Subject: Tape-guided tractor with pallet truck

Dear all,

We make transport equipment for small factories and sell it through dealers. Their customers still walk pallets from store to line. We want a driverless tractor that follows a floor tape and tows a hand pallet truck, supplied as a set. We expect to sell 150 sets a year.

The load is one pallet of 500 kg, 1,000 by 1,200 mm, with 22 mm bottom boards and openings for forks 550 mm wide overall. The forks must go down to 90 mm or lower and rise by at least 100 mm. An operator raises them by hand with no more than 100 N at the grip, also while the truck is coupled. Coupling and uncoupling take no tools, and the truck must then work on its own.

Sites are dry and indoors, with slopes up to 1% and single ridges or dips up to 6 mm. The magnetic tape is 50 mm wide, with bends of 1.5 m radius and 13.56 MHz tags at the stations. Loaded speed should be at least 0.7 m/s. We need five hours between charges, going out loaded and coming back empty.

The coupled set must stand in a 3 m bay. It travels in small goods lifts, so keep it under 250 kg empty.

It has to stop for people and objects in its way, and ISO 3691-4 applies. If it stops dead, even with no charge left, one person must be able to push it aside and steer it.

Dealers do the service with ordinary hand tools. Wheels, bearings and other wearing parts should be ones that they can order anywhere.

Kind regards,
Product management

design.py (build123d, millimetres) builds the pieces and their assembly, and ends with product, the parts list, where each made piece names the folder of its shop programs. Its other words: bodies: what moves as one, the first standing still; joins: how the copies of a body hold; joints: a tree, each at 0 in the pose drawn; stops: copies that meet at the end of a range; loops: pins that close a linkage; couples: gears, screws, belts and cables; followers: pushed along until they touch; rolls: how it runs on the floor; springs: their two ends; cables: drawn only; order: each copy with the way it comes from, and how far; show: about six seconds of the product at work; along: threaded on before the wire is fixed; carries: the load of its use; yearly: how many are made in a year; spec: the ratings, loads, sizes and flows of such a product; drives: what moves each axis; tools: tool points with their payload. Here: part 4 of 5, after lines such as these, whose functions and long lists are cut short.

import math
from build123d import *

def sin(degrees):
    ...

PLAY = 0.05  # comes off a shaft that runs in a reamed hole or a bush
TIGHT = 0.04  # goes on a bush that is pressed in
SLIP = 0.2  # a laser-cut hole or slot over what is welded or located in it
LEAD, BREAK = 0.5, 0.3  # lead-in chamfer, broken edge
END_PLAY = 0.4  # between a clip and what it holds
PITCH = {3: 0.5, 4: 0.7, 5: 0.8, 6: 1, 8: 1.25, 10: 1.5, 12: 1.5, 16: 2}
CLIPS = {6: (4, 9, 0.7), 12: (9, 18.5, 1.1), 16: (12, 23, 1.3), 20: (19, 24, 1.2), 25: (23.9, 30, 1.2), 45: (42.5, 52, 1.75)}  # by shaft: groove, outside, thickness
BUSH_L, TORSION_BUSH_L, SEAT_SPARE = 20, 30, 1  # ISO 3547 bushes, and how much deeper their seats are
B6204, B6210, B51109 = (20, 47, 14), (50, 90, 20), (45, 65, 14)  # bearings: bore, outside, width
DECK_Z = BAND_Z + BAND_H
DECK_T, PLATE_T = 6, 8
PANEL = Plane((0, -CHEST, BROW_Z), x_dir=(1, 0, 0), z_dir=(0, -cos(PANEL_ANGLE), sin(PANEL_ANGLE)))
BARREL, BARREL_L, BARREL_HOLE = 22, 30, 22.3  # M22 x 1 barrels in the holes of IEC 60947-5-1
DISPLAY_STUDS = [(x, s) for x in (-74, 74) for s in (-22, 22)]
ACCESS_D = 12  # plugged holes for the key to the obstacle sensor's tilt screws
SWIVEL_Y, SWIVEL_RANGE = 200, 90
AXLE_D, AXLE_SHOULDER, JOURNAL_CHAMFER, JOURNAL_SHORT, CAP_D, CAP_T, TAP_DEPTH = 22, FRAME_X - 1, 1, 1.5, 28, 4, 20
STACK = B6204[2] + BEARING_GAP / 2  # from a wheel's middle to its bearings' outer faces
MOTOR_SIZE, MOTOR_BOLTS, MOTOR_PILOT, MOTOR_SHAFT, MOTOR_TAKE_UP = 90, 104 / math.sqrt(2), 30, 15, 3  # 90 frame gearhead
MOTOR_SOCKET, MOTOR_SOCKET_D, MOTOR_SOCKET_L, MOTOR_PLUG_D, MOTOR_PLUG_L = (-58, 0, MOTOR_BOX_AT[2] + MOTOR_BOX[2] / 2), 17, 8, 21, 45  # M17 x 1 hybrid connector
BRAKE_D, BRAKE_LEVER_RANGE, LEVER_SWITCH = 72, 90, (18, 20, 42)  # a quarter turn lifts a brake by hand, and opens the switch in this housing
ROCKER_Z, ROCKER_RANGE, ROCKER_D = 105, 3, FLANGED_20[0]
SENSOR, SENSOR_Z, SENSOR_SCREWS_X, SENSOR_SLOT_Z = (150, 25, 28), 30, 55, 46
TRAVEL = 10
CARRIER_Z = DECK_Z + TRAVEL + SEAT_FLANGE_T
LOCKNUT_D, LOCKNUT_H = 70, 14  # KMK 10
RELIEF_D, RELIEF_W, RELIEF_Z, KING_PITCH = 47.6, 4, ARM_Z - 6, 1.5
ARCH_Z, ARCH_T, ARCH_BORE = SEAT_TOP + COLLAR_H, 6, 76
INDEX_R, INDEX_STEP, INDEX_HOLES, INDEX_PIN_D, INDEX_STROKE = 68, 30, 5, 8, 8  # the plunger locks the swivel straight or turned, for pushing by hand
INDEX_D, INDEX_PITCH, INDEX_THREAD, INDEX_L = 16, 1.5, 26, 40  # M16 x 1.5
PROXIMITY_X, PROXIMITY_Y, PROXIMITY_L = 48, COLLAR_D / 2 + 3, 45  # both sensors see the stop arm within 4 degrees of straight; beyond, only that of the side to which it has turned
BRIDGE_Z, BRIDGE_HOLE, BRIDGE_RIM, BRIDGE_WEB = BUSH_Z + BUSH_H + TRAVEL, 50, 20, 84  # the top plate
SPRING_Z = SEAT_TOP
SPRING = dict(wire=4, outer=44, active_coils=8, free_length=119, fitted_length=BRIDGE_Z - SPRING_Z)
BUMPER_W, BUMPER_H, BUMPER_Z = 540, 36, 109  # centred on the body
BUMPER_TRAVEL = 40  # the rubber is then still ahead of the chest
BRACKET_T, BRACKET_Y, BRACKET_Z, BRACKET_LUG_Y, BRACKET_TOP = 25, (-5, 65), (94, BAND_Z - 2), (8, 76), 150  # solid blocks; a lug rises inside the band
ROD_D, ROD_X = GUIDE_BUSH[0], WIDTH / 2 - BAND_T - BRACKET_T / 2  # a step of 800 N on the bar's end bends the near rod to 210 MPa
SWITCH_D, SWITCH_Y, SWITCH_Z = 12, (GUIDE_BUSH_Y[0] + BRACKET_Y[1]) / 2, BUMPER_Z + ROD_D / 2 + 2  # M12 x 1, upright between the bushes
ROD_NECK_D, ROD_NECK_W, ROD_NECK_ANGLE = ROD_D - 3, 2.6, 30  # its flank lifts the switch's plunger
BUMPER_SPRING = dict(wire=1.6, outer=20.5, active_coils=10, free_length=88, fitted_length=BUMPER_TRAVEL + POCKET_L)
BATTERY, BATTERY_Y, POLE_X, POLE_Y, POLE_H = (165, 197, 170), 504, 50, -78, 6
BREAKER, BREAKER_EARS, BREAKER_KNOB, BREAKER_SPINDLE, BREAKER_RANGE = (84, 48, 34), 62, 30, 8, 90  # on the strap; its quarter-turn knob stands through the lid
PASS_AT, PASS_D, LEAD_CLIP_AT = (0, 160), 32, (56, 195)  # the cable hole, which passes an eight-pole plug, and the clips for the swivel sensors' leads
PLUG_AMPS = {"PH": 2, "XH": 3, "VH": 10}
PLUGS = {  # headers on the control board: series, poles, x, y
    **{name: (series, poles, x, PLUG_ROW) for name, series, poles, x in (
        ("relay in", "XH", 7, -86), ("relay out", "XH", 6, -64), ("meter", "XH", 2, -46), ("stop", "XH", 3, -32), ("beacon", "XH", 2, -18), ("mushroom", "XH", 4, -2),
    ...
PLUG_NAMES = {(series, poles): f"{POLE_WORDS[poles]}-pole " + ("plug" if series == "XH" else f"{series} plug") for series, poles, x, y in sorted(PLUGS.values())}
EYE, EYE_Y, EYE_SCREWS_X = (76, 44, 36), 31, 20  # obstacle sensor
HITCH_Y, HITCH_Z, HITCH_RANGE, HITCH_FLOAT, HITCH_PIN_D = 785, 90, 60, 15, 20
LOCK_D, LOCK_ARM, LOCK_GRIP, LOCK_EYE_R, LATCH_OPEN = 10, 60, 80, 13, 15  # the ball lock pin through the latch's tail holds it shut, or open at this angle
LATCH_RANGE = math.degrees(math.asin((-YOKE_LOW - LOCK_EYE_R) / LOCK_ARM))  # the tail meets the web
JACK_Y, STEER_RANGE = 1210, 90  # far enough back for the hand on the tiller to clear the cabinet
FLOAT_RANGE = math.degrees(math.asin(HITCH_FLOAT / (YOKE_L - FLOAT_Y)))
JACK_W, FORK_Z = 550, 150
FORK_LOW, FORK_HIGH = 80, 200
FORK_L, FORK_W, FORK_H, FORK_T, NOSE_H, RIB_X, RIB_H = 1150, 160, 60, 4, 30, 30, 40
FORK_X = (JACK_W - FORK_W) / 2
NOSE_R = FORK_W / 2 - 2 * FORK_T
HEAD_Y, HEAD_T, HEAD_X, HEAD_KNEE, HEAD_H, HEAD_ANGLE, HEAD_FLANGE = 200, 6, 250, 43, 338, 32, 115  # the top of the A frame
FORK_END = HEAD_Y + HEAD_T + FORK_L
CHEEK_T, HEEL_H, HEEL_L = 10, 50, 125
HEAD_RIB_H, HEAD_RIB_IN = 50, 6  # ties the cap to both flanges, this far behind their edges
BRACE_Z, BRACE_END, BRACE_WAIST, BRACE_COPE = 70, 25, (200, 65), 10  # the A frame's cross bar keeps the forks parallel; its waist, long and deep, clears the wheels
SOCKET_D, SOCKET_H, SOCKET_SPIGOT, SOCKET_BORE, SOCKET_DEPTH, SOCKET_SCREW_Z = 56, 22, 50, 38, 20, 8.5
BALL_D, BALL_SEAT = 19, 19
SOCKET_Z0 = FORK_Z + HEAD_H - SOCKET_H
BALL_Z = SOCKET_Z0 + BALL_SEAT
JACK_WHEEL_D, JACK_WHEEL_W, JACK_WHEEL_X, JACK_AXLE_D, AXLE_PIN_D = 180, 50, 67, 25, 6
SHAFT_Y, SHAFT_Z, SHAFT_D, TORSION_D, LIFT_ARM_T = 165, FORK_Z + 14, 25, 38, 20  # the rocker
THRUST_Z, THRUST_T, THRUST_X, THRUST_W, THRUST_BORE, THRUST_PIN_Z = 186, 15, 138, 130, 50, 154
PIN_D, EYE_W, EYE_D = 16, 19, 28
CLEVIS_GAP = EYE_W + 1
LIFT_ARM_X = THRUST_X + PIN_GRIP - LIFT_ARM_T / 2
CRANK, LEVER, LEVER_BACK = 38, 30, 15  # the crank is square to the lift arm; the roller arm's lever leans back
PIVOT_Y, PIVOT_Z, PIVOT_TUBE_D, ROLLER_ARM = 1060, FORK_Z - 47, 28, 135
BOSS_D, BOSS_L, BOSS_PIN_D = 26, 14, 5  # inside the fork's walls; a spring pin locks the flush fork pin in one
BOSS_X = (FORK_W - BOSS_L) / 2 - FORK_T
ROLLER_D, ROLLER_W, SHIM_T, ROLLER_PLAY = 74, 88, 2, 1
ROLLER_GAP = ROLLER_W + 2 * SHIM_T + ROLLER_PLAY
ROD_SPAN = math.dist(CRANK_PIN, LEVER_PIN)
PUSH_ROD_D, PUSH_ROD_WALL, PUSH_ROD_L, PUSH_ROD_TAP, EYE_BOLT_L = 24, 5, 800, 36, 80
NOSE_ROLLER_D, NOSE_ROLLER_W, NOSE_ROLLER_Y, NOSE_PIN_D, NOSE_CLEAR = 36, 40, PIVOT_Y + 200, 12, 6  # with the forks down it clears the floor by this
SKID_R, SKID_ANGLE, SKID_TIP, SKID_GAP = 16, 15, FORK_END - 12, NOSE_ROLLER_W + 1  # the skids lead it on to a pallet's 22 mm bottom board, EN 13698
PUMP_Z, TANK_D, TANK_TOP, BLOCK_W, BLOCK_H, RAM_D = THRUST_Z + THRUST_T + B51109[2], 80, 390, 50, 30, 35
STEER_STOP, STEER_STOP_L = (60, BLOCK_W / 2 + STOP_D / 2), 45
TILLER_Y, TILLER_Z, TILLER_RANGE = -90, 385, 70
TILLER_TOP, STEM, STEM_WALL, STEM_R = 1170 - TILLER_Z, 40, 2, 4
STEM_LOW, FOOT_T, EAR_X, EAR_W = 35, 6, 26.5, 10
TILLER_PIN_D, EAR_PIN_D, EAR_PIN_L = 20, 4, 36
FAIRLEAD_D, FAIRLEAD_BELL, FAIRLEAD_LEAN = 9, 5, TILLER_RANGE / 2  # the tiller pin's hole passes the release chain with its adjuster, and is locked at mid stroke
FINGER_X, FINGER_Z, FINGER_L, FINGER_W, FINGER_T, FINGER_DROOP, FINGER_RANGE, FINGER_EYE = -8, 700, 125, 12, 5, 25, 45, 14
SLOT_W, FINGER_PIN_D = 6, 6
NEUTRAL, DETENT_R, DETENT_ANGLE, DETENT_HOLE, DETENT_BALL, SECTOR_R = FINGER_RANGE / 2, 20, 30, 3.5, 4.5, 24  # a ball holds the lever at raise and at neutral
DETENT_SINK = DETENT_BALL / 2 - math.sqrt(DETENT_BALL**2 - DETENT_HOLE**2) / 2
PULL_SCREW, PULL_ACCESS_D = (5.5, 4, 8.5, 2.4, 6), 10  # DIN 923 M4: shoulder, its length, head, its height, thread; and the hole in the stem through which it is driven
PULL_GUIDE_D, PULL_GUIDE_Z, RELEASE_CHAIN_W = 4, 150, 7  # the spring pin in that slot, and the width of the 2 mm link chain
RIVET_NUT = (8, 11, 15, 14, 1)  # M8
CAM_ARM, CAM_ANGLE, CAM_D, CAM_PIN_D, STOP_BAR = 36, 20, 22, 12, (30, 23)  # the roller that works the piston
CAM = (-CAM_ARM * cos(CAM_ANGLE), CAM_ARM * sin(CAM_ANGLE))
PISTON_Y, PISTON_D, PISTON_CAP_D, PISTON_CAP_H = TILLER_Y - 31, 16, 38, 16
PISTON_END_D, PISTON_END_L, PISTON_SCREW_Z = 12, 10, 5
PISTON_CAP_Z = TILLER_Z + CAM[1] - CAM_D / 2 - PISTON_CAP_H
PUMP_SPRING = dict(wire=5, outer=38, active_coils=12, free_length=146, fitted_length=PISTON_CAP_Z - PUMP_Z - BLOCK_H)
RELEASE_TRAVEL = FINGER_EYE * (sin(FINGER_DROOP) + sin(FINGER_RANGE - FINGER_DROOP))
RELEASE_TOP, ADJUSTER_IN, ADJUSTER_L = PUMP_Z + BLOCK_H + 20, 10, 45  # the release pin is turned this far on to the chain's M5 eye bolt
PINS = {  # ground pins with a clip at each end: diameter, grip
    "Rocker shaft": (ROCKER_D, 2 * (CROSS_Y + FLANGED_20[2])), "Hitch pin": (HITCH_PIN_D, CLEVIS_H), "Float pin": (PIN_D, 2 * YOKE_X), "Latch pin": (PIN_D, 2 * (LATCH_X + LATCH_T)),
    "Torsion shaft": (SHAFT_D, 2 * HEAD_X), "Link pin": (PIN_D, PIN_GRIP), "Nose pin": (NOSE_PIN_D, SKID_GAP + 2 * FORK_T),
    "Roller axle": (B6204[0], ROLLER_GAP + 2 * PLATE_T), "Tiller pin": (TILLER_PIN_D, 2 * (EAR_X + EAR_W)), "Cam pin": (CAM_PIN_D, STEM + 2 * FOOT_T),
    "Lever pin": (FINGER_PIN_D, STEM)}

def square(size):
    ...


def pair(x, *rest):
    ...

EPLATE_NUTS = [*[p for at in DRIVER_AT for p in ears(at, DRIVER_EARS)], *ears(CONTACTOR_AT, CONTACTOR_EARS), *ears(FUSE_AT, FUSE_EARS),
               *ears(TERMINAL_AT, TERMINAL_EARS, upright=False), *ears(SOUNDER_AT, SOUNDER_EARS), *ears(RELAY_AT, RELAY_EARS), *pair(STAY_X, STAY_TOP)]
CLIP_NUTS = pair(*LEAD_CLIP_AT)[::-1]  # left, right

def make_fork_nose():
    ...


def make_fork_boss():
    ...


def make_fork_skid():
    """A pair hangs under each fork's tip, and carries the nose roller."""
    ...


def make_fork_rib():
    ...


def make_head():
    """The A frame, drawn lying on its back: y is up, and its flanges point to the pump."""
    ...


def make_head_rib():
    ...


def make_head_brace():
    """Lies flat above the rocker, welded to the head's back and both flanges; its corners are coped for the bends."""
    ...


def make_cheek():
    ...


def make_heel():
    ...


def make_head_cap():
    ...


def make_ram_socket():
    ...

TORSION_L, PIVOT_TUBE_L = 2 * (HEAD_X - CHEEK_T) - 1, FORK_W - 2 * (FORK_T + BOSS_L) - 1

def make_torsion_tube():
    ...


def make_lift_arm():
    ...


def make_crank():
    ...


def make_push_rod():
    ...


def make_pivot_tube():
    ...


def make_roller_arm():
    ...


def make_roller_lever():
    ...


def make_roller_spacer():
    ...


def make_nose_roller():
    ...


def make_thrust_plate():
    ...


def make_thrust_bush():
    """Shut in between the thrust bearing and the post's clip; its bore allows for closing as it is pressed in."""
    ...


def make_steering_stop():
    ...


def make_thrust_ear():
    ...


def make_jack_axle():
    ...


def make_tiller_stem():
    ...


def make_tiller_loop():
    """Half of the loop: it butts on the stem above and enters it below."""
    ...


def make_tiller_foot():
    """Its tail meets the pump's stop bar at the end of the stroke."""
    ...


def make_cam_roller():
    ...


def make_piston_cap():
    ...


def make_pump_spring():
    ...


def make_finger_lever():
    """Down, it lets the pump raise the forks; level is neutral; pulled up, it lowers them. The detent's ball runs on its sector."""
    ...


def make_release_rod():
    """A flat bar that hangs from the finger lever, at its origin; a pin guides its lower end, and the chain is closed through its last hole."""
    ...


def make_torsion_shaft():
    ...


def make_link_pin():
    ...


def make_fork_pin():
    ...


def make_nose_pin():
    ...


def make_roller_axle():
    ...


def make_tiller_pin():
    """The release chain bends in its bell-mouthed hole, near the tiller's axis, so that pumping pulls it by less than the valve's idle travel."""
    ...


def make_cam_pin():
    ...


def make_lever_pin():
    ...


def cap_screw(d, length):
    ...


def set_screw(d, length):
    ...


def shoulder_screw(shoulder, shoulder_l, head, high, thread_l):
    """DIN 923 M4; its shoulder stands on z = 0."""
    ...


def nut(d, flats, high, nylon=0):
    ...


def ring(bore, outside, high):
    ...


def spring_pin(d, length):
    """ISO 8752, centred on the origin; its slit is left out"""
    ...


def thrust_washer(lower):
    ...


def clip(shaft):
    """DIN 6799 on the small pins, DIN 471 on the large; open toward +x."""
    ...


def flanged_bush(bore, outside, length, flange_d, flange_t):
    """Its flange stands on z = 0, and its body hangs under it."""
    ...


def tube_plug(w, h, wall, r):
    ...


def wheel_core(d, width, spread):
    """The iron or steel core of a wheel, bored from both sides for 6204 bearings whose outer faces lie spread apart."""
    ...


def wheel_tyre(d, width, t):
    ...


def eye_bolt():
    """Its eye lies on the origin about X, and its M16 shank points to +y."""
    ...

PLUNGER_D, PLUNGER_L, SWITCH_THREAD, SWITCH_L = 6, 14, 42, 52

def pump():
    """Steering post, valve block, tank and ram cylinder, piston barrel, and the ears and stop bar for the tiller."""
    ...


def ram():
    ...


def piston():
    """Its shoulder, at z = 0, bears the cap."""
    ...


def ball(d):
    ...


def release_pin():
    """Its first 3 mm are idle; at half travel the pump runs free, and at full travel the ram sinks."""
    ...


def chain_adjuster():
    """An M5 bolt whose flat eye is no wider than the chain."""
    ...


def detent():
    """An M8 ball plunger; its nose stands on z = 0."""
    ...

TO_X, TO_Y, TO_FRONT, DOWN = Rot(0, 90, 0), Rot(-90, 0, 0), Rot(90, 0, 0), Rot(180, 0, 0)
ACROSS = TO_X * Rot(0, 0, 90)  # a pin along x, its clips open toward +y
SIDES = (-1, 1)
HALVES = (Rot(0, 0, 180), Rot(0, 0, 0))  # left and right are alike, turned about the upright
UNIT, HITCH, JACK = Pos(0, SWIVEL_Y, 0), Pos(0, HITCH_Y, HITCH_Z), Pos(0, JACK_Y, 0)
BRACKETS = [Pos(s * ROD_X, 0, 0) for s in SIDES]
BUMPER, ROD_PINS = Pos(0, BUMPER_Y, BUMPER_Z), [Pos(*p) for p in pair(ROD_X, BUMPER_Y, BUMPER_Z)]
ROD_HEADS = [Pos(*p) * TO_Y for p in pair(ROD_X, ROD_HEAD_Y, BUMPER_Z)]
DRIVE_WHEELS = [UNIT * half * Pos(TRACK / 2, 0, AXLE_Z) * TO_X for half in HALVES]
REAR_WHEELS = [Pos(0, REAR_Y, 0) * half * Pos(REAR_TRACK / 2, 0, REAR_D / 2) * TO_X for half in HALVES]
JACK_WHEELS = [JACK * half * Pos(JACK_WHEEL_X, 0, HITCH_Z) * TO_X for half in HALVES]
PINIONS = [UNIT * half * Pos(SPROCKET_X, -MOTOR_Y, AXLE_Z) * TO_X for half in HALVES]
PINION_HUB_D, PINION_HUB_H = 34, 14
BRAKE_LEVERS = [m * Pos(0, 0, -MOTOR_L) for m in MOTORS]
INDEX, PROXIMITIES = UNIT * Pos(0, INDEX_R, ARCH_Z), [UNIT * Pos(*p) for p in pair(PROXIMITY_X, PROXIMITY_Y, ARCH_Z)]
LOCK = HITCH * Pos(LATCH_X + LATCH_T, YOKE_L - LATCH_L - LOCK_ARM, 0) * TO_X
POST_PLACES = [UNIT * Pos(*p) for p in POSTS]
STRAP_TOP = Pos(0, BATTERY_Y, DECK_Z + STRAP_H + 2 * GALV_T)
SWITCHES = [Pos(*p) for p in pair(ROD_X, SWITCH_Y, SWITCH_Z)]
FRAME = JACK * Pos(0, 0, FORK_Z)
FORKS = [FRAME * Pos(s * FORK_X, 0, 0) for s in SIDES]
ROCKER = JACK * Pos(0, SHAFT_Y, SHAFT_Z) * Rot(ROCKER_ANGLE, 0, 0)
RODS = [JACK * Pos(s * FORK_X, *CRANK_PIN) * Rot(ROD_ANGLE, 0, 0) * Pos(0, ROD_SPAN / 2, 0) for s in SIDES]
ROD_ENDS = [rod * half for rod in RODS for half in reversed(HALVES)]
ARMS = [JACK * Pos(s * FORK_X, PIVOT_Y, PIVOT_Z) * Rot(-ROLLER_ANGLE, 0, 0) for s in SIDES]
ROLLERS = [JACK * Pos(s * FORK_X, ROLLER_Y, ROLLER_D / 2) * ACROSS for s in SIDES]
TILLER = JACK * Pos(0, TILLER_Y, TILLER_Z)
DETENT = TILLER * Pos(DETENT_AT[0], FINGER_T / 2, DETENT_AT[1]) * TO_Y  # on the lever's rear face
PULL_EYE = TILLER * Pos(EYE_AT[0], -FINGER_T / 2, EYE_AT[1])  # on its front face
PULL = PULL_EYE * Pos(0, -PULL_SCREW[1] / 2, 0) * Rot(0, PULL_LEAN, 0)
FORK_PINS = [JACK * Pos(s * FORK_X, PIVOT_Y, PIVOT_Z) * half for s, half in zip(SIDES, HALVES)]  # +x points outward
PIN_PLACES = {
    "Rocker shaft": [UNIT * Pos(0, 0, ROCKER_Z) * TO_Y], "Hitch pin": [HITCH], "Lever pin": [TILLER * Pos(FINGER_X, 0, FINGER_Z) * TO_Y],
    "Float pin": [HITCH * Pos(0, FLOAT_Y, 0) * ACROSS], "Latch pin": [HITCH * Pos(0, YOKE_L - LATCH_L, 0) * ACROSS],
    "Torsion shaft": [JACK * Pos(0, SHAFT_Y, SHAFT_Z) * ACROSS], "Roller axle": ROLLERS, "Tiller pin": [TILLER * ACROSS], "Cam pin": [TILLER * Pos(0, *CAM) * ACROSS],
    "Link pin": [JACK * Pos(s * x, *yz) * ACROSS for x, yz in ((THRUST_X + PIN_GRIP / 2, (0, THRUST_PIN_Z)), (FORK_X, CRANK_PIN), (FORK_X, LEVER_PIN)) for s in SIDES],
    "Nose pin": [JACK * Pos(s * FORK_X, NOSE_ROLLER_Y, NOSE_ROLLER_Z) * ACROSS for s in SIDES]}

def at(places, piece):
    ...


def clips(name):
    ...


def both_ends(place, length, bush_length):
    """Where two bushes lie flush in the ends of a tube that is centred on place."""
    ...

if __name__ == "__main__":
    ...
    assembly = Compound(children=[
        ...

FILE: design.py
        *at([f * Pos(0, FORK_END - NOSE_R, 0) for f in FORKS], make_fork_nose()),  # Fork nose
        *at([f * Pos(s * RIB_X, 0, -FORK_T) for f in FORKS for s in SIDES], make_fork_rib()),  # Fork rib
        *at([f * Pos(s * (SKID_GAP + FORK_T) / 2, 0, 0) for f in FORKS for s in SIDES], make_fork_skid()),  # Fork skid
        *at([f * Pos(s * BOSS_X, PIVOT_Y, PIVOT_Z - FORK_Z) * ACROSS for f in FORKS for s in SIDES], make_fork_boss()),  # Fork boss
        FRAME * Pos(0, HEAD_Y + HEAD_T, 0) * TO_FRONT * make_head(),  # Head-1
        FRAME * Pos(0, HEAD_Y + HEAD_T - HEAD_FLANGE + HEAD_RIB_IN, 0) * make_head_rib(),  # Head rib-1
        FRAME * Pos(0, HEAD_Y, BRACE_Z) * make_head_brace(),  # Head brace-1
        *at([FRAME * Pos(s * (HEAD_X - CHEEK_T / 2), 0, 0) for s in SIDES], make_cheek()),  # Cheek
        *at([FRAME * Pos(s * (JACK_W / 2 + HEAD_X) / 2, HEAD_Y - HEEL_L / 2, HEEL_H / 2 - FORK_H) for s in SIDES], make_heel()),  # Heel
        FRAME * Pos(0, 0, HEAD_H) * make_head_cap(),  # Head cap-1
        JACK * Pos(0, 0, SOCKET_Z0) * make_ram_socket(),  # Ram socket-1
        JACK * Pos(SOCKET_D / 2, 0, SOCKET_Z0 + SOCKET_SCREW_Z) * TO_X * cap_screw(6, 12),  # Ram screw-1
        ROCKER * TO_X * Pos(0, 0, -TORSION_L / 2) * make_torsion_tube(),  # Torsion tube-1
        *at(both_ends(ROCKER * TO_X, TORSION_L, TORSION_BUSH_L), ring(SHAFT_D, SHAFT_D + 3 + TIGHT, TORSION_BUSH_L)),  # Torsion bush
        *at([ROCKER * Pos(s * LIFT_ARM_X, 0, 0) * Rot(180, 0, 0) for s in SIDES], make_lift_arm()),  # Lift arm
        *at([ROCKER * Pos(s * FORK_X + k * (CLEVIS_GAP + PLATE_T) / 2, 0, 0) * Rot(-90, 0, 0) for s in SIDES for k in SIDES], make_crank()),  # Crank
        *at(PIN_PLACES["Torsion shaft"], make_torsion_shaft()),  # Torsion shaft
        *clips("Torsion shaft"),  # Torsion shaft clip
        *at([*[JACK * Pos(s * LIFT_ARM_X - BUSH_L / 2, 0, THRUST_PIN_Z) * TO_X for s in SIDES], *[p for arm in ARMS for p in both_ends(arm * TO_X, PIVOT_TUBE_L, BUSH_L)]], ring(PIN_D, PIN_D + 2 + TIGHT, BUSH_L)),  # Pin bush
        *at(PIN_PLACES["Link pin"], make_link_pin()),  # Link pin
        *clips("Link pin"),  # Link pin clip
        *at([rod * TO_Y for rod in RODS], make_push_rod()),  # Push rod
        *at([end * Pos(0, -ROD_SPAN / 2, 0) for end in ROD_ENDS], eye_bolt()),  # Eye bolt
        *at([end * Pos(0, -PUSH_ROD_L / 2, 0) * TO_FRONT for end in ROD_ENDS], nut(16, 24, 8)),  # Rod nut
        *at([arm * TO_X * Pos(0, 0, -PIVOT_TUBE_L / 2) for arm in ARMS], make_pivot_tube()),  # Pivot tube
        *at([arm * Pos(s * (ROLLER_GAP + PLATE_T) / 2, 0, 0) for arm in ARMS for s in SIDES], make_roller_arm()),  # Roller arm
        *at([arm * Pos(s * (CLEVIS_GAP + PLATE_T) / 2, 0, 0) * Rot(90 + LEVER_BACK, 0, 0) for arm in ARMS for s in SIDES], make_roller_lever()),  # Roller lever
        *at([p * ACROSS for p in FORK_PINS], make_fork_pin()),  # Fork pin
        *at([p * Pos(BOSS_X, 0, 0) for p in FORK_PINS], spring_pin(BOSS_PIN_D, BOSS_D)),  # Fork spring pin
        *at(ROLLERS, wheel_core(ROLLER_D - 18, ROLLER_W, ROLLER_W)),  # Load roller
        *at(ROLLERS, wheel_tyre(ROLLER_D, ROLLER_W, 9)),  # Roller tyre
        *at([r * end * Pos(0, 0, ROLLER_W / 2) for r in ROLLERS for end in (DOWN, Pos())], ring(B6204[0], CAP_D, SHIM_T)),  # Roller shim
        *at([r * Pos(0, 0, B6204[2] - ROLLER_W / 2) for r in ROLLERS], make_roller_spacer()),  # Roller spacer
        *at(ROLLERS, make_roller_axle()),  # Roller axle
        *clips("Roller axle"),  # Roller axle clip
        *at([p * Pos(0, 0, -NOSE_ROLLER_W / 2) for p in PIN_PLACES["Nose pin"]], make_nose_roller()),  # Nose roller
        *at(PIN_PLACES["Nose pin"], make_nose_pin()),  # Nose pin
        *clips("Nose pin"),  # Nose pin clip

        JACK * pump(),  # Pump-1
        JACK * ram(),  # Ram-1
        JACK * Pos(0, 0, BALL_Z) * ball(BALL_D),  # Ram ball-1
        JACK * Pos(0, PISTON_Y, PISTON_CAP_Z) * piston(),  # Piston-1
        JACK * Pos(0, PISTON_Y - (PISTON_END_D - SLIP) / 2 - 12, PISTON_CAP_Z + PISTON_SCREW_Z) * TO_FRONT * set_screw(5, 12),  # Piston screw-1
        JACK * Pos(0, PISTON_Y, PISTON_CAP_Z) * make_piston_cap(),  # Piston cap-1
        JACK * Pos(0, PISTON_Y, PUMP_Z + BLOCK_H) * make_pump_spring(),  # Pump spring-1
        JACK * Pos(0, TILLER_Y, RELEASE_TOP - 45) * release_pin(),  # Release pin-1
        JACK * Pos(0, TILLER_Y, RELEASE_TOP - ADJUSTER_IN) * chain_adjuster(),  # Chain adjuster-1
        JACK * Pos(0, TILLER_Y, RELEASE_TOP) * nut(5, 8, 4.7),  # Adjuster nut-1
        JACK * Pos(0, 0, THRUST_Z) * make_thrust_plate(),  # Thrust plate-1
        *at([JACK * Pos(s * (THRUST_X + THRUST_T / 2), 0, THRUST_PIN_Z) for s in SIDES], make_thrust_ear()),  # Thrust ear
        JACK * Pos(0, 0, THRUST_Z) * make_thrust_bush(),  # Thrust bush-1
        JACK * Pos(0, 0, THRUST_Z + THRUST_T) * thrust_washer(lower=True),  # Thrust bearing lower-1
        JACK * Pos(0, 0, PUMP_Z - B51109[2] / 2) * thrust_washer(lower=False),  # Thrust bearing upper-1
        JACK * Pos(0, 0, THRUST_Z - END_PLAY) * DOWN * clip(B51109[0]),  # Post clip-1
        *at([JACK * Pos(*p) for p in pair(*STEER_STOP, THRUST_Z)], make_steering_stop()),  # Steering stop
        JACK * Pos(0, 0, HITCH_Z) * TO_X * make_jack_axle(),  # Jack axle-1
        JACK * Pos(0, 0, HITCH_Z) * TO_Y * spring_pin(AXLE_PIN_D, 40),  # Axle pin-1
        *at(JACK_WHEELS, wheel_core(JACK_WHEEL_D - 24, JACK_WHEEL_W, 2 * STACK)),  # Jack wheel
        *at(JACK_WHEELS, wheel_tyre(JACK_WHEEL_D, JACK_WHEEL_W, 12)),  # Jack tyre

        TILLER * make_tiller_stem(),  # Tiller stem-1
        *at([TILLER * half for half in HALVES], make_tiller_loop()),  # Tiller loop
        *at([TILLER * Pos(s * (STEM + FOOT_T) / 2, 0, 0) for s in SIDES], make_tiller_foot()),  # Tiller foot
        TILLER * Pos(0, 0, TILLER_TOP) * tube_plug(STEM, STEM, STEM_WALL, STEM_R),  # Stem plug-1
        TILLER * Rot(FAIRLEAD_LEAN, 0, 0) * ACROSS * make_tiller_pin(),  # Tiller pin-1
        TILLER * Rot(FAIRLEAD_LEAN, 0, 0) * Pos(EAR_X + EAR_W / 2, 0, 0) * spring_pin(EAR_PIN_D, EAR_PIN_L),  # Tiller spring pin-1
        *clips("Tiller pin"),  # Tiller pin clip
        PIN_PLACES["Cam pin"][0] * Pos(0, 0, (1 - STEM) / 2) * make_cam_roller(),  # Cam roller-1
        *at(PIN_PLACES["Cam pin"], make_cam_pin()),  # Cam pin
        *clips("Cam pin"),  # Cam pin clip
        TILLER * Pos(FINGER_X, 0, FINGER_Z) * Rot(0, FINGER_DROOP, 0) * make_finger_lever(),  # Finger lever-1
        PULL * make_release_rod(),  # Release rod-1
        PULL_EYE * TO_FRONT * shoulder_screw(*PULL_SCREW),  # Release screw-1
        TILLER * Pos(0, 0, PULL_GUIDE_Z) * TO_Y * spring_pin(PULL_GUIDE_D, STEM),  # Release guide pin-1
        *at(PIN_PLACES["Lever pin"], make_lever_pin()),  # Lever pin
        *clips("Lever pin"),  # Lever pin clip
        PIN_PLACES["Lever pin"][0] * Pos(0, 0, STEM_WALL + SLIP - STEM / 2) * ring(FINGER_PIN_D + SLIP, 10, 15),  # Lever spacer-1
        DETENT * Pos(0, 0, (STEM - FINGER_T) / 2) * flanged_bush(*RIVET_NUT),  # Rivet nut-1
        DETENT * Pos(0, 0, LEAD) * detent(),  # Detent-1
        DETENT * Pos(0, 0, DETENT_BALL / 2 - DETENT_SINK) * ball(DETENT_BALL),  # Detent ball-1
    ])


# The product

def n(name, *numbers):
    return [f"{name}-{k}" for k in numbers or (1,)]


def span(name, first, last):
    return n(name, *range(first, last + 1))


def made(material, finish, *names):
    return {name: {"folder": name.lower().replace(" ", "_"), "material": material, "finish": finish} for name in names}


def standard(size, *names):
    return {name: {"bought": size} for name in names}


def bought(what, finish, material, grams, *threads, **more):
    return {"bought": what, "finish": finish, "material": material, "grams": grams, **({"threads": list(threads)} if threads else {}), **more}


def thread(male, d, start, end, pitch=None):
    return {"male": male, "d": d, "pitch": pitch or PITCH[d], "from": list(start), "to": list(end)}


TEAL, PINK, RED, BLACK, ZINC = "#00b2ad paint", "#e2447c paint", "#e02a1c paint", "#17191c paint", "zinc steel"
S235, DC01, DX51D, C45 = "mild steel S235", "steel DC01", "galvanised steel DX51D", "steel C45"
M22 = thread(True, BARREL, (0, 0, 0), (0, 0, 12 - BARREL_L), 1)
GEARMOTOR = "brushless gear motor 24 V 200 W 3000 rpm, 30:1, with a 24 V 7 W power-off brake, its hand release, a contact that opens as that lever leaves its seat, and an M17 socket"
HYDRAULICS = "hydraulic unit for hand pallet jacks, ram 35 x 120, with pump piston, release valve and overload valve set to 68 bar"
BUTTON, E_STOP = "push button 22 mm 24 V 3 A, two contacts", "emergency stop button 22 mm 24 V 3 A, two normally closed contacts"
KEY_SWITCH, BATTERY_BREAKER = "key switch 22 mm 24 V 5 A, three positions: on, off, brakes free", "battery isolator with 50 A circuit breaker, 48 V DC, breaks 3 kA"
TEXT_PANEL, LAMP, PLUNGER_SWITCH = "text display with keys 24 V 3 W, RS-485", "beacon lamp 24 V 2 W, LED", "plunger switch M12 24 V 3 A, two normally closed contacts, open at 1 mm of its 3 mm travel"
BEARING_6210, THRUST_BEARING = "ball bearing 6210-2RS 50 x 90 x 20", "thrust ball bearing 51109 45 x 65 x 14"
INDEX_PLUNGER = "index plunger M16 x 1.5 with rest position, hardened pin 8, stroke 8, 11 to 28 N"
DRIVE_TYRE, BALL_PLUNGER = "polyurethane press-on tyre 150 / 40 - 110 on its steel band, bore H7, 92 Shore A", "ball plunger M8 x 16 with thread lock, 36 to 60 N, 1.5 mm travel"
REAR_WHEEL, JACK_WHEEL, LOAD_ROLLER = (f"polyurethane {kind}, bored for 6204 bearings" for kind in ("wheel 100 x 40", "pallet jack wheel 180 x 50", "load roller 74 x 88"))

pieces = {
    **made(S235, PINK, "Deck", "Front band", "Rear band", "Lug", "Hanger", "Axle tube", "Hitch plate"),
    **made(DC01, TEAL, "Cabinet side", "Cabinet front", "Cabinet back", "Service cover", "Battery lid"),
    **made("acrylic", "black plastic", "Window"),
    **made(S235, BLACK, "Side plate", "Cross plate", "Carrier", "Top plate", "Bumper tube", "Bumper bracket", "Clevis back", "Clevis ear", "Hitch stop",
           "Knuckle", "Yoke cheek", "Yoke web", "Thrust plate", "Thrust ear", "Steering stop", "Tiller stem", "Tiller loop", "Tiller foot", "Finger lever"),
    **made(S235, RED, "Fork", "Fork nose", "Fork rib", "Fork skid", "Fork boss", "Head", "Head rib", "Cheek", "Heel", "Head cap", "Ram socket", "Torsion tube", "Lift arm", "Crank", "Pivot tube", "Roller arm", "Roller lever"),
    **made(S235, ZINC, "Axle spacer", "Bearing spacer", "End cap", "Swivel spacer", "Stop arm", "Stop collar", "Latch", "Battery strap", "Plate stay", "Roller spacer",
           "Swivel arch", "Cable mast", "Release rod"),
    **made(C45, "blackened steel", "King post", "Swivel seat", "Drive hub", "Piston cap", "Cam roller", "Bumper rod"),
    **made(C45, "steel", "Wheel axle", "Rear axle", "Jack axle", "Fork pin", *PINS),
    **made("hardened shaft steel", "steel", "Guide post"),
    **made(DX51D, ZINC, "Electrical plate", "Battery tray", "Sensor bracket"),
    **made("spring steel", "blackened steel", "Suspension spring", "Bumper spring", "Pump spring"),
    **made("rubber EPDM", "black rubber", "Bumper rubber"),
    **made("aluminium 5052-H32", BLACK, "Guard"),
    **made("phosphor bronze", "bronze", "Thrust bush"),
    **made("aluminium 6063-T6", "aluminium", "Reader spacer"),
    **made("PA12", "black plastic", "Chain guard", "Chain cover"),

    **made("acetal (POM)", "white plastic", "Nose roller"),
    **made("FR4", "green", "Control board"),
    "Push rod": {"folder": "push_rod", "material": S235, "finish": BLACK, "threads": [thread(False, 16, (0, 0, s * PUSH_ROD_L / 2), (0, 0, s * (PUSH_ROD_L / 2 - PUSH_ROD_TAP))) for s in SIDES]},
    **made(S235, RED, "Head brace"),

    # Screws in the drive unit, swivel, wheels, bumper, hitch, reader and jack get medium threadlocker.
    **standard("ISO7380 M4x8", "Chain guard screw", "Clip screw"), **standard("ISO7380 M4x10", "Guard screw", "Guide sensor screw"), **standard("ISO7380 M5x6", "Cover screw"),
    **standard("ISO7380 M6x10", "Cabinet screw"), **standard("ISO7380 M10x20", "Bracket screw"), **standard("ISO7380 M8x20", "Wheel screw"), **standard("ISO4017 M6x20", "Motor screw"),
    **standard("ISO4762 M3x6", "Board screw"), **standard("ISO4762 M4x8", "Gear screw"), **standard("ISO4762 M4x10", "Tilt screw"), **standard("ISO4762 M5x12", "Sprocket screw"),
    **standard("ISO4762 M6x8", "Plate screw", "Sensor bracket screw"), **standard("ISO4762 M6x10", "Strap screw", "Stay screw", "Mast screw"), **standard("ISO4762 M6x12", "Pole screw", "Ram screw"),
    **standard("ISO4762 M6x150", "Reader screw"), **standard("ISO4762 M8x16", "Seat screw"), **standard("ISO4762 M8x25", "Post screw", "Collar screw"), **standard("ISO4762 M8x35", "Arch screw"),
    **standard("ISO4762 M5x10", "Bush screw"), **standard("ISO4035 M16x1.5", "Index nut"),
    **standard("ISO4026 M5x8", "Sprocket set screw"), **standard("ISO4032 M4", "Display nut", "Breaker nut"), **standard("ISO4035 M16", "Rod nut"), **standard("ISO4026 M5x12", "Piston screw"),
    **standard("ISO7089 M6", "Motor washer"), **standard("CLINCH M4", "Gear nut"), **standard("CLINCH M5", "Cover nut"), **standard("STANDOFF M3x10", "Standoff"),
    **standard("ISO4762 M10x20", "Hitch bolt"), **standard("ISO4032 M5", "Adjuster nut"), **standard("STUD M4x10", "Breaker stud"), **standard("BALL 19", "Ram ball"),
    **standard("DIN6799 4", "Lever pin clip"), **standard("DIN6799 9", "Nose pin clip", "Cam pin clip"),
    **standard("DIN6799 12", "Float pin clip", "Latch pin clip", "Link pin clip", "Bumper clip"),
    **standard("GLAND M12", "Cable gland"), **standard("BEARING 6204", "Wheel bearing inner", "Wheel bearing outer"),
    **{name: bought(f"circlip DIN 471 {d} x {CLIPS[d][2]}", "blackened steel", "spring steel", grams, flexible=True)
       for name, d, grams in (("Rocker shaft clip", 20, 1.3), ("Hitch pin clip", 20, 1.3), ("Roller axle clip", 20, 1.3), ("Tiller pin clip", 20, 1.3), ("Torsion shaft clip", 25, 1.9), ("Post clip", 45, 7.5))},
    **{name: bought(f"self-lubricating bush ISO 3547 {size}", "bronze", "phosphor bronze", grams)
       for name, size, grams in (("Rocker bush", "20 x 23 x 11.5, flanged", 12), ("Hitch bush", "20 x 23 x 11.5, flanged", 12), ("Float bush", "16 x 18 x 17, flanged", 8),
                                 ("Torsion bush", "25 x 28 x 30", 28), ("Pin bush", "16 x 18 x 20", 8), ("Bumper bush", "16 x 18 x 15", 6))},
    **{name: bought(f"rubber grommet for a {d} mm hole", "black rubber", "rubber", grams) for name, d, grams in (("Swivel grommet", BRIDGE_HOLE, 6), ("Plate grommet", PASS_D, 3))},
    **{name: bought(f"spring pin ISO 8752 {size}", "blackened steel", "spring steel", grams)
       for name, size, grams in (("Axle pin", "6 x 40", 5), ("Bumper pin", "6 x 30", 4), ("Fork spring pin", "5 x 26", 2.5), ("Tiller spring pin", "4 x 36", 2), ("Release guide pin", "4 x 40", 2.5))},
    **{name: bought(f"nylon P-clip for {d} mm cable", "black plastic", "PA6", 1) for name, d in (("Motor cable clip", 8), ("Sensor cable clip", 5))},
    "Access plug": bought(f"blind rubber grommet for a {ACCESS_D} mm hole", "black rubber", "rubber", 1),
    "Cover lock": bought("quarter-turn panel lock for 8 mm holes and 3 mm of sheet, pushed shut, opened with a triangular key", "chrome", "zinc", 6),
    "Port bush": bought("nylon cable bush 21 x 24 x 16, with rounded mouths", "black plastic", "PA6", 2),
    "Lever spacer": bought("nylon spacer 6.2 x 10 x 15", "black plastic", "PA6", 1),
    "Rivet nut": bought("rivet nut M8, for an 11 mm hole", ZINC, "cold-heading steel C10C", 5, thread(False, 8, (0, 0, 0), (0, 0, -RIVET_NUT[2]))),
    "Detent": bought(BALL_PLUNGER, "blackened steel", C45, 4, thread(True, 8, (0, 0, 0), (0, 0, 16))), "Detent ball": bought(BALL_PLUNGER, "steel", "bearing steel 100Cr6", 0.4),
    "Chain adjuster": bought("M5 eye bolt, sold on a pallet jack's release chain of 2 mm links", ZINC, "cold-heading steel C10C", 7, thread(True, 5, (0, 0, 0), (0, 0, 30))),
    "Release screw": bought("shoulder screw DIN 923 M4 x 4", ZINC, "bolt steel 23MnB4", 2, thread(True, 4, (0, 0, 0), (0, 0, -PULL_SCREW[4]))),
    "Guide bush": bought("long flanged linear ball bearing 16 x 32 x 103, two ball sets, greased and sealed, static 2.3 kN and 73 N m", "steel", "bearing steel 100Cr6", 480),
    "Index plunger": bought(INDEX_PLUNGER, "blackened steel", C45, 50, thread(True, INDEX_D, (0, 0, 0), (0, 0, INDEX_THREAD), INDEX_PITCH)), "Index pin": bought(INDEX_PLUNGER, "black plastic", C45, 35),
    "Swivel sensor": bought("inductive proximity sensor M12 24 V 0.3 W, range 4 mm", "nickel", "brass C360", 40, thread(True, SWITCH_D, (0, 0, 0), (0, 0, PROXIMITY_L - 5), 1)),
    "Motor plug": bought("keyed hybrid plug M17, 3 poles of 20 A and 9 of 3 A", "nickel", "zinc", 50, thread(False, MOTOR_SOCKET_D, (0, 0, 0), (0, 0, MOTOR_SOCKET_L + 1), 1)),
    "Bumper plug": bought("ribbed tube plug 30 x 30", "black plastic", "HDPE", 5),
    "Stem plug": bought("ribbed tube plug 40 x 40", "black plastic", "HDPE", 7),
    "Roller shim": bought("shim ring DIN 988 20 x 28 x 2", "steel", "spring steel", 5),
    "Shaft key": bought("parallel key DIN 6885 A 5 x 5 x 20", "steel", C45, 4),
    "Lock pin": bought("ball lock pin 10 x 80, with button", "steel", "stainless steel 304", 75),
    "Strap pad": bought("self-adhesive foam rubber strip 40 x 6", "black rubber", "foam", 6),
    "Pole boot": bought("rubber boot for a battery pole", "black rubber", "rubber", 4),
    "Cable clip": bought("self-adhesive cable clip 20 x 20", "white plastic", "PA6", 1),
    "Locknut": bought("self-locking bearing nut KMK 10, M50 x 1.5", "blackened steel", C45, 180, thread(False, B6210[0], (0, 0, 0), (0, 0, LOCKNUT_H), KING_PITCH)),
    "Panel nut": bought("panel nut M22 x 1", "nickel", "brass C360", 6, thread(False, BARREL, (0, 0, 0), (0, 0, 4), 1)),
    "Switch nut": bought("panel nut M12 x 1", "nickel", "brass C360", 4, thread(False, SWITCH_D, (0, 0, 0), (0, 0, 4), 1)),
    "Eye bolt": bought("push-rod eye for pallet jacks M16 x 80, eye 16, class 8.8", ZINC, "bolt steel 23MnB4", 170, thread(True, 16, (0, 30, 0), (0, EYE_BOLT_L, 0))),
    "Swivel bearing inner": bought(BEARING_6210, "steel", "bearing steel 100Cr6", 160), "Swivel bearing outer": bought(BEARING_6210, "steel", "bearing steel 100Cr6", 300),
    "Thrust bearing lower": bought(THRUST_BEARING, "steel", "bearing steel 100Cr6", 75), "Thrust bearing upper": bought(THRUST_BEARING, "steel", "bearing steel 100Cr6", 75),
    "Rear wheel": bought(REAR_WHEEL, "dark grey paint", "cast iron", 800), "Rear tyre": bought(REAR_WHEEL, "#2a2a2c plastic", "TPU", 160),
    "Jack wheel": bought(JACK_WHEEL, "dark grey paint", "cast iron", 2600), "Jack tyre": bought(JACK_WHEEL, "#a8281e plastic", "TPU", 380),
    "Load roller": bought(LOAD_ROLLER, "dark grey paint", "cast iron", 680), "Roller tyre": bought(LOAD_ROLLER, "#a8281e plastic", "TPU", 190),
    "Gearmotor": bought(GEARMOTOR, "#25272b paint", "aluminium A380", 4000, *[thread(False, 6, (x, y, 0), (x, y, -16)) for x, y in square(MOTOR_BOLTS)],
                        thread(True, MOTOR_SOCKET_D, MOTOR_SOCKET, Vector(MOTOR_SOCKET) + (0, 0, MOTOR_SOCKET_L), 1)),
    "Gearmotor shaft": bought(GEARMOTOR, "steel", C45, 130), "Brake lever": bought(GEARMOTOR, "blackened steel", C45, 55),
    "Drive tyre": bought(DRIVE_TYRE, "#2a2a2c plastic", "TPU", 310), "Tyre band": bought(DRIVE_TYRE, "steel", S235, 570),
    "Motor sprocket": bought("sprocket 06B-1, 26 teeth, its hub turned to 34 x 14 to clear the tyre, bored 15, keyed and tapped to order", ZINC, C45, 250, thread(False, 5, (0, -MOTOR_SHAFT / 2, PINION_HUB_H / 2), (0, -PINION_HUB_D / 2, PINION_HUB_H / 2))),
    "Wheel sprocket": bought("sprocket 06B-1, 26 teeth, its hub turned to 47, bored and drilled to order", ZINC, C45, 170),
    "Chain": bought("roller chain ISO 606 06B-1, 46 links", "steel", C45, 180),
    "Pump": bought(HYDRAULICS, BLACK, "cast iron", 7500), "Ram": bought(HYDRAULICS, "chrome", C45, 1400), "Piston": bought(HYDRAULICS, "chrome", C45, 170),
    "Release pin": bought(HYDRAULICS, ZINC, C45, 20, thread(False, 5, (0, 0, 45), (0, 0, 45 - 2 * ADJUSTER_IN))),
    "Button": bought(BUTTON, "chrome", "stainless steel 304", 25, M22), "Start cap": bought(BUTTON, "#0c6e4c plastic", "PC", 2), "Stop cap": bought(BUTTON, "#c8323c plastic", "PC", 2),
    "Emergency stop": bought(E_STOP, "chrome", "zinc", 45, M22), "Mushroom": bought(E_STOP, "#dc3c46 plastic", "PC", 8),
    "Key switch": bought(KEY_SWITCH, "chrome", "zinc", 50, M22), "Switch key": bought(KEY_SWITCH, "nickel", "brass C260", 8),
    "Beacon": bought(LAMP, "white plastic", "ABS", 60, M22), "Beacon lens": bought(LAMP, "#b4f5cd plastic", "PC", 25),
    "Charging socket": bought("charging socket 22 mm 30 V 10 A, keyed and shrouded, with a 3 A contact that the plug opens", "chrome", "zinc", 40, M22),
    "Display": bought(TEXT_PANEL, "#0b3566 plastic", "ABS", 280, *[thread(True, 4, (x, s, 0), (x, s, -8)) for x, s in DISPLAY_STUDS]), "Screen": bought(TEXT_PANEL, "#4aa0f0 plastic", "PC", 20),
    "Cursor key": bought(TEXT_PANEL, "#5a9ab8 plastic", "PC", 0.2), "Function key": bought(TEXT_PANEL, "#b85a82 plastic", "PC", 0.2),
    "Battery meter": bought("snap-in battery meter 24 V 0.3 W", "black plastic", "ABS", 22),
    "Guide sensor": bought("magnetic tape guide sensor 24 V 1 W, pulse output", "#6a736e paint", "aluminium 6063-T6", 220, *[thread(False, 4, (x, 0, z), (x, -10, z)) for x, z in pair(SENSOR_SCREWS_X, SENSOR[2] / 2)]),
    "Obstacle sensor": bought("infrared obstacle sensor 24 V 2 W, four fields chosen by two inputs, each with three zones to 3 m, the nearest on a 2 A relay contact", "black plastic", "ABS", 150,
                              *[thread(False, 4, (s * EYE[0] / 2, 0, 0), (s * (EYE[0] / 2 - 9), 0, 0)) for s in SIDES]),
    "Card reader": bought("RFID floor tag reader 13.56 MHz 24 V 2 W, RS-485", "dark grey plastic", "ABS", 180),
    "Bumper switch": bought(PLUNGER_SWITCH, "nickel", "brass C360", 35, thread(True, SWITCH_D, (0, 0, 0), (0, 0, SWITCH_THREAD), 1)), "Switch plunger": bought(PLUNGER_SWITCH, "steel", "stainless steel 304", 3),
    "Motor driver": bought("brushless motor driver 24 V 15 A, 30 A peak, with a low-speed input", "#202226 paint", "aluminium 6063-T6", 420),
    "Contactor": bought("DC contactor 24 V 80 A, coil 24 V 5 W, with a normally closed mirror contact", "grey plastic", "PA6-GF30 V0", 350),
    "Safety relay": bought("safety relay 24 V 2 W, two channels, monitored reset, two 6 A contacts, PL e", "#e8c81c plastic", "PA6-GF30 V0", 200),
    "Battery breaker": bought(BATTERY_BREAKER, "black plastic", "PA6-GF30 V0", 180), "Breaker knob": bought(BATTERY_BREAKER, "#dc3c46 plastic", "PA6-GF30 V0", 12),
    "Fuse box": bought("fuse box 32 V with a 40 A main fuse, a 10 A charge fuse and a 3 A logic fuse", "black plastic", "PA6-GF30 V0", 90),
    "Terminal block": bought("pluggable distribution block 6 ways 60 A", "#c8c4b4 plastic", "PA6-GF30 V0", 120),
    "Sounder": bought("melody sounder 24 V 1 W", "black plastic", "ABS", 40),
    **{name: bought(f"JST {series} header with keyed plug, {poles} poles, {PLUG_AMPS[series]} A", "white plastic", "PA6", poles / 2) for (series, poles), name in PLUG_NAMES.items()},
    "Battery": bought("sealed lead battery 12 V 40 Ah, 197 x 165 x 170", "#3a3d42 plastic", "ABS", 13200, *[thread(False, 6, (x, y, z), (x, y, z - 12)) for x, y, z in pair(POLE_X, POLE_Y, BATTERY[2] + POLE_H)]),
    "Cable lug": bought("ring cable lug M6, 10 mm2", "tin", "copper", 6),
}
pieces["Bumper bracket"]["threads"] = [thread(False, SWITCH_D, (0, SWITCH_Y, BRACKET_TOP), (0, SWITCH_Y, SWITCH_Z), 1)]
pieces["Swivel arch"]["threads"] = [thread(False, d, (x, y, 0), (x, y, ARCH_T), pitch) for d, pitch, spots in ((SWITCH_D, 1, pair(PROXIMITY_X, PROXIMITY_Y)), (INDEX_D, INDEX_PITCH, [(0, INDEX_R)])) for x, y in spots]

HANDS = {1: "left", 2: "right"}
UP, BELOW, FRONT, BACK, LEFT, RIGHT = (0, 0, 1), (0, 0, -1), (0, -1, 0), (0, 1, 0), (-1, 0, 0), (1, 0, 0)
OUTWARD, INWARD = {1: LEFT, 2: RIGHT}, {1: RIGHT, 2: LEFT}
PANEL_OUT, PANEL_IN = tuple(PANEL.z_dir), tuple(-PANEL.z_dir)


def two(name, k):
    """The k-th pair of copies."""
    return span(name, 2 * k - 1, 2 * k)


def four(name, k):
    return span(name, 4 * k - 3, 4 * k)


def pinned(name, k=1):
    return [*n(name, k), *two(f"{name} clip", k)]


def fixed_in_wheel(k):
    return [*two("Wheel bearing inner", k), *n("Bearing spacer", k), *n("End cap", k), *n("Wheel screw", k)]


def each(names, *numbers):
    return [copy for name in names.split(", ") for copy in n(name, *numbers)]


bodies = {
    "chassis": n("Deck"),
    "carrier": [*each("Carrier, Swivel seat, Collar screw, Swivel arch, Index plunger, Index nut"), *each("Swivel bearing outer, Arch screw, Swivel sensor", 1, 2), *two("Switch nut", 2),
                *span("Stop collar", 1, 3), *four("Seat screw", 1), *four("Guide bush", 1), *span("Bush screw", 1, 16)],
    "index pin": n("Index pin"),
    "king post": [*each("King post, Stop arm, Locknut"), *pinned("Rocker shaft"), *each("Swivel bearing inner, Swivel spacer, Port bush", 1, 2)],
    "motor frame": [*each("Side plate, Cross plate, Rocker bush, Axle spacer, Gearmotor, Motor plug, Chain, Chain guard, Chain cover, Guide sensor screw, Motor cable clip", 1, 2),
                    *each("Wheel axle, Guard, Guide sensor, Sensor cable clip"), *span("Clip screw", 1, 3),
                    *fixed_in_wheel(1), *fixed_in_wheel(2), *each("Motor washer, Motor screw, Chain guard screw", *range(1, 9)), *four("Guard screw", 1)],
    "bumper": [*each("Bumper tube, Bumper rubber"), *two("Bumper plug", 1)],
    "knuckle": [*n("Knuckle"), *each("Hitch bush, Float bush", 1, 2)],
    "yoke": [*n("Yoke web"), *two("Yoke cheek", 1), *pinned("Float pin"), *pinned("Latch pin")],
    "latch": n("Latch"),
    "lock pin": n("Lock pin"),
    "pump": [*each("Pump, Jack axle, Axle pin, Thrust bearing upper, Post clip, Tiller spring pin"), *fixed_in_wheel(5), *fixed_in_wheel(6), *pinned("Tiller pin")],
    "ram": each("Ram, Ram ball"),
    "piston": each("Piston, Piston cap, Piston screw, Pump spring"),  # the spring stands on the pump, and only its top follows the piston
    "release pin": each("Release pin, Chain adjuster, Adjuster nut"),
    "thrust plate": [*each("Thrust plate, Thrust bush, Thrust bearing lower"), *each("Thrust ear, Steering stop", 1, 2), *pinned("Link pin", 1), *pinned("Link pin", 2)],
    "lift rocker": [*n("Torsion tube"), *each("Torsion bush, Lift arm, Pin bush", 1, 2), *four("Crank", 1), *pinned("Link pin", 3), *pinned("Link pin", 4)],
    "forks": [*each("Head, Head rib, Head brace, Head cap, Ram socket, Ram screw"), *each("Fork, Fork nose, Cheek, Heel, Fork pin, Fork spring pin", 1, 2), *each("Fork rib, Fork skid, Fork boss", 1, 2, 3, 4),
              *pinned("Torsion shaft"), *pinned("Nose pin", 1), *pinned("Nose pin", 2)],
    "tiller": [*each("Tiller stem, Stem plug, Lever spacer, Rivet nut, Detent, Release guide pin"), *pinned("Lever pin"), *each("Tiller loop, Tiller foot", 1, 2), *pinned("Cam pin")],
    "detent ball": n("Detent ball"),
    "cam roller": n("Cam roller"),
    "finger lever": each("Finger lever, Release screw"),
    "release rod": n("Release rod"),
    "breaker knob": n("Breaker knob"),
}
for k, hand in HANDS.items():
    bodies |= {
        f"{hand} wheel": [*each("Drive hub, Drive tyre, Tyre band, Wheel sprocket", k), *two("Wheel bearing outer", k), *four("Sprocket screw", k)],
        f"{hand} plunger": n("Switch plunger", k),
        f"{hand} bumper rod": each("Bumper rod, Bumper pin, Bumper clip", k),
        f"{hand} brake lever": n("Brake lever", k),
        f"{hand} motor": each("Gearmotor shaft, Shaft key, Motor sprocket, Sprocket set screw", k),
        f"{hand} rear wheel": [*each("Rear wheel, Rear tyre", k), *two("Wheel bearing outer", 2 + k)],
        f"{hand} jack wheel": [*each("Jack wheel, Jack tyre", k), *two("Wheel bearing outer", 4 + k)],
        f"{hand} push rod": [*n("Push rod", k), *two("Eye bolt", k), *two("Rod nut", k)],
        f"{hand} roller arm": [*n("Pivot tube", k), *two("Roller arm", k), *two("Roller lever", k), *two("Pin bush", 1 + k), *pinned("Link pin", 4 + k), *pinned("Roller axle", k),
                               *two("Roller shim", k), *n("Roller spacer", k), *two("Wheel bearing inner", 6 + k)],
        f"{hand} load roller": [*each("Load roller, Roller tyre", k), *two("Wheel bearing outer", 6 + k)],
        f"{hand} nose roller": n("Nose roller", k)}


def join(how, base, *others):
    return [[copy, base, how] for copies in others for copy in copies]


PLUG_COPIES = [f"{name}-{k}" for kind, name in PLUG_NAMES.items() for k in range(1, 1 + sum(plug[:2] == kind for plug in PLUGS.values()))]
joins = [  # welds are MIG fillets, and TIG on the cabinet's corners; the window and the bumper's rubber have an elastic polyurethane glue
    *join("weld", "Deck-1", each("Front band, Rear band"), span("Lug", 1, 6), two("Hanger", 1)), *join("weld", "Rear band-1", each("Front band, Hitch plate")), *join("weld", "Hitch plate-1", two("Hanger", 1)),
    *join("weld", "Axle tube-1", two("Hanger", 1)),
    *join("weld", "Cabinet front-1", two("Cabinet side", 1), n("Cabinet back")), *join("weld", "Cabinet back-1", two("Cabinet side", 1)),
    *join("weld", "Clevis back-1", two("Clevis ear", 1)), *join("weld", "Yoke web-1", two("Yoke cheek", 1)),
    *join("weld", "Head-1", each("Fork, Cheek", 1, 2), each("Head cap, Head rib, Head brace")), *join("weld", "Head cap-1", each("Ram socket, Head rib")), *join("weld", "Thrust plate-1", each("Thrust ear, Steering stop", 1, 2)),
    *join("weld", "Torsion tube-1", two("Lift arm", 1), four("Crank", 1)), *join("weld", "Tiller stem-1", each("Tiller loop, Tiller foot", 1, 2)),
    *join("press", "Cabinet back-1", span("Cover nut", 1, 6)), *join("snap", "Cabinet back-1", span("Cover lock", 1, 4)), *join("glue", "Cabinet front-1", n("Window")), *join("snap", "Cabinet front-1", n("Battery meter")),
    *join("glue", "Cabinet side-1", two("Cable clip", 1)), *join("glue", "Cabinet front-1", two("Cable clip", 2)), *join("glue", "Battery strap-1", n("Strap pad")),
    *join("press", "Swivel seat-1", two("Swivel bearing outer", 1)),
    *join("glue", "Bumper tube-1", n("Bumper rubber")), *join("press", "Bumper tube-1", two("Bumper plug", 1)), *join("press", "Tiller stem-1", each("Stem plug, Release guide pin")),
    *join("press", "Electrical plate-1", span("Standoff", 1, 6), span("Gear nut", 1, len(EPLATE_NUTS + CLIP_NUTS))),
    *join("solder", "Control board-1", PLUG_COPIES), *join("press", "Battery strap-1", two("Breaker stud", 1)), *join("press", "King post-1", two("Port bush", 1)),
    *join("press", "Pump-1", n("Tiller spring pin")), *join("crimp", "Tiller stem-1", n("Rivet nut")),
    *join("press", "Knuckle-1", each("Hitch bush, Float bush", 1, 2)), *join("press", "Torsion tube-1", two("Torsion bush", 1)),
    *join("press", "Thrust plate-1", n("Thrust bush")), *join("press", "Jack axle-1", n("Axle pin")), *join("snap", "Pump-1", n("Post clip")),
    *[j for name, k in (("Rocker shaft", 1), ("Hitch pin", 1), ("Torsion shaft", 1), ("Tiller pin", 1), ("Roller axle", 1), ("Roller axle", 2)) for j in join("snap", f"{name}-{k}", two(f"{name} clip", k))]]
for k in HANDS:
    joins += [
        *join("weld", f"Side plate-{k}", two("Cross plate", 1)), *join("weld", f"Fork-{k}", each("Fork nose, Heel, Cheek", k), two("Fork rib", k), two("Fork skid", k), two("Fork boss", k)), *join("weld", f"Cheek-{k}", n("Heel", k)),
        *join("weld", f"Pivot tube-{k}", two("Roller arm", k), two("Roller lever", k)), *join("press", f"Pivot tube-{k}", two("Pin bush", 1 + k)), *join("press", f"Lift arm-{k}", n("Pin bush", k)),
        *join("press", f"Cross plate-{k}", n("Rocker bush", k)), *join("press", f"Bumper bracket-{k}", two("Bumper bush", k)), *join("press", f"Drive hub-{k}", n("Tyre band", k)),
        *join("press", f"Bumper rod-{k}", n("Bumper pin", k)), *join("press", f"Fork boss-{3 * k - 2}", n("Fork spring pin", k)),
        *join("weld", f"Clevis ear-{k}", two("Hitch stop", 1)), *join("press", f"Battery-{k}", two("Pole boot", k)),
        *[j for i, core in enumerate(("Drive hub", "Rear wheel", "Jack wheel", "Load roller")) for j in join("press", f"{core}-{k}", two("Wheel bearing outer", 2 * i + k))]]


def joint(name, kind, on, moves, place, axis, reach=None, **more):
    return {"name": name, "type": kind, "on": on, "moves": moves, "at": list(place.position), "axis": list(axis), **({"range": reach} if reach else {}), **more}


joints = [  # suspension, rocker, the hitch's float and the post's tilt let the wheels follow an uneven floor
    joint("suspension", "slide", "chassis", "carrier", UNIT * Pos(0, 0, CARRIER_Z), UP, [-TRAVEL, TRAVEL]),
    joint("swivel", "hinge", "carrier", "king post", UNIT * Pos(0, 0, DECK_Z), UP, [-SWIVEL_RANGE, SWIVEL_RANGE]),
    joint("swivel lock", "slide", "carrier", "index pin", INDEX * Pos(0, 0, INDEX_L / 2), BELOW, [0, INDEX_STROKE], holds_by=each("Index pin, Index plunger")),
    joint("rocker", "hinge", "king post", "motor frame", PIN_PLACES["Rocker shaft"][0], BACK, [-ROCKER_RANGE, ROCKER_RANGE]),
    joint("bumper swing", "hinge", "left bumper rod", "bumper", ROD_PINS[0], UP),
    joint("breaker knob", "hinge", "chassis", "breaker knob", STRAP_TOP * Pos(0, 0, BREAKER[2] - BREAKER_SPINDLE / 2), UP, [0, BREAKER_RANGE], holds_by=each("Breaker knob, Battery breaker")),
    joint("hitch", "hinge", "chassis", "knuckle", HITCH, UP, [-HITCH_RANGE, HITCH_RANGE]),
    joint("hitch float", "hinge", "knuckle", "yoke", PIN_PLACES["Float pin"][0], RIGHT, [-FLOAT_RANGE, FLOAT_RANGE]),
    joint("latch", "hinge", "yoke", "latch", PIN_PLACES["Latch pin"][0], RIGHT, [0, LATCH_RANGE], after={"lock pin": LOCK_GRIP + 20}, holds_by="hand"),
    joint("lock pin", "slide", "latch", "lock pin", LOCK, RIGHT, [0, LOCK_GRIP + 20], comes_out=True),  # only while its button is pressed
    joint("post tilt", "hinge", "yoke", "pump", JACK * Pos(0, 0, HITCH_Z), RIGHT, [-4, 6]),  # the load rollers on the floor set it, and it has no stop; the axle also leaves the yoke
    joint("jack steering", "hinge", "pump", "thrust plate", JACK * Pos(0, 0, THRUST_Z), UP, [-STEER_RANGE, STEER_RANGE]),
    joint("jack lift", "slide", "pump", "ram", JACK * Pos(0, 0, TANK_TOP), UP, [FORK_LOW - FORK_Z, FORK_HIGH - FORK_Z], holds_by=["Ram-1", "Pump-1"]),  # oil lifts it 8 mm a stroke, and a check valve holds it
    joint("lift arms", "hinge", "thrust plate", "lift rocker", JACK * Pos(0, 0, THRUST_PIN_Z), RIGHT),
    joint("torsion shaft", "hinge", "lift rocker", "forks", ROCKER, RIGHT),
    joint("tiller", "hinge", "pump", "tiller", TILLER, RIGHT, [0, TILLER_RANGE], holds_by="hand"),
    joint("cam roller", "hinge", "tiller", "cam roller", PIN_PLACES["Cam pin"][0], RIGHT),
    joint("piston", "slide", "pump", "piston", JACK * Pos(0, PISTON_Y, PISTON_CAP_Z), UP, [-CAM[1] - CAM_ARM * sin(TILLER_RANGE - CAM_ANGLE), 0]),
    joint("finger lever", "hinge", "tiller", "finger lever", TILLER * Pos(FINGER_X, 0, FINGER_Z), FRONT, [0, FINGER_RANGE], holds_by=["Detent ball-1", "Finger lever-1"]),
    joint("release rod", "hinge", "finger lever", "release rod", PULL, FRONT),
    joint("detent", "slide", "tiller", "detent ball", DETENT, BACK, [0, DETENT_SINK]),
    joint("release valve", "slide", "pump", "release pin", JACK * Pos(0, TILLER_Y, PUMP_Z), UP, [0, RELEASE_TRAVEL])]
for k, hand in HANDS.items():
    joints += [
        joint(f"{hand} wheel", "hinge", "motor frame", f"{hand} wheel", DRIVE_WHEELS[k - 1], RIGHT),
        joint(f"{hand} motor", "hinge", "motor frame", f"{hand} motor", PINIONS[k - 1], RIGHT),
        joint(f"{hand} brake lever", "hinge", "motor frame", f"{hand} brake lever", BRAKE_LEVERS[k - 1], INWARD[k], [0, BRAKE_LEVER_RANGE], holds_by=each("Brake lever, Gearmotor", k)),
        joint(f"{hand} bumper", "slide", "chassis", f"{hand} bumper rod", BRACKETS[k - 1] * Pos(0, SWITCH_Y, BUMPER_Z), BACK, [0, BUMPER_TRAVEL]),
        joint(f"{hand} plunger", "slide", "chassis", f"{hand} plunger", SWITCHES[k - 1], UP, [0, (ROD_D - PLAY - ROD_NECK_D) / 2]),
        joint(f"{hand} rear wheel", "hinge", "chassis", f"{hand} rear wheel", REAR_WHEELS[k - 1], RIGHT),
        joint(f"{hand} jack wheel", "hinge", "pump", f"{hand} jack wheel", JACK_WHEELS[k - 1], RIGHT),
        joint(f"{hand} push rod", "hinge", "lift rocker", f"{hand} push rod", PIN_PLACES["Link pin"][1 + k], RIGHT),
        joint(f"{hand} roller arm", "hinge", "forks", f"{hand} roller arm", ARMS[k - 1], RIGHT),
        joint(f"{hand} load roller", "hinge", f"{hand} roller arm", f"{hand} load roller", ROLLERS[k - 1], RIGHT),
        joint(f"{hand} nose roller", "hinge", "forks", f"{hand} nose roller", PIN_PLACES["Nose pin"][k - 1], RIGHT)]

stops = [{"joint": name, "at": value, "between": [a, b]} for name, value, a, b in (
    ("suspension", -TRAVEL, "Swivel seat-1", "Deck-1"), ("suspension", TRAVEL, "Guide bush-1", "Top plate-1"),
    *[("swivel", s * SWIVEL_RANGE, "Stop arm-1", "Stop collar-1") for s in SIDES],
    *[("rocker", s * ROCKER_RANGE, "Wheel axle-1", "King post-1") for s in SIDES],
    *[(f"{hand} bumper", value, f"{name}-{k}", f"Bumper bracket-{k}") for k, hand in HANDS.items() for value, name in ((0, "Bumper clip"), (BUMPER_TRAVEL, "Bumper rod"))],
    ("hitch", HITCH_RANGE, "Yoke cheek-1", "Hitch stop-1"), ("hitch", -HITCH_RANGE, "Yoke cheek-2", "Hitch stop-2"),
    ("hitch float", FLOAT_RANGE, "Yoke cheek-1", "Clevis ear-1"), ("hitch float", -FLOAT_RANGE, "Yoke cheek-1", "Clevis ear-2"), ("lock pin", 0, "Lock pin-1", "Latch-1"),
    *[("latch", a, "Latch-1", "Yoke web-1") for a in (0, LATCH_RANGE)],
    ("jack steering", STEER_RANGE, "Steering stop-1", "Pump-1"), ("jack steering", -STEER_RANGE, "Steering stop-2", "Pump-1"),
    *[("jack lift", z - FORK_Z, "Ram-1", "Pump-1") for z in (FORK_LOW, FORK_HIGH)],
    ("tiller", 0, "Tiller stem-1", "Pump-1"), ("tiller", TILLER_RANGE, "Tiller foot-1", "Pump-1"),
    *[("finger lever", a, "Finger lever-1", "Tiller stem-1") for a in (0, FINGER_RANGE)])]


def spring(copy, a, b, place, length):
    return {"copy": copy, "from": [a, list(place.position)], "to": [b, list((place * Pos(0, 0, length)).position)]}

springs = [
    *[spring(f"Suspension spring-{k}", "carrier", "chassis", p * Pos(0, 0, SPRING_Z), SPRING["fitted_length"]) for k, p in enumerate(POST_PLACES, 1)],
    *[spring(f"Bumper spring-{k}", f"{hand} bumper rod", "chassis", ROD_HEADS[k - 1], BUMPER_SPRING["fitted_length"]) for k, hand in HANDS.items()],
    spring("Pump spring-1", "pump", "piston", JACK * Pos(0, PISTON_Y, PUMP_Z + BLOCK_H), PUMP_SPRING["fitted_length"])]


# Order of assembly

def put(copies, way=None, travel=60):
    return {"put": copies, **({"from": list(way), "travel": travel} if way else {})}


def one_by_one(copies, way, travel=60):
    return [put([copy], way, travel) for copy in copies]


def from_both_sides(copies, travel=60):
    return [put(copies[:1], LEFT, travel), put(copies[1:], RIGHT, travel)]
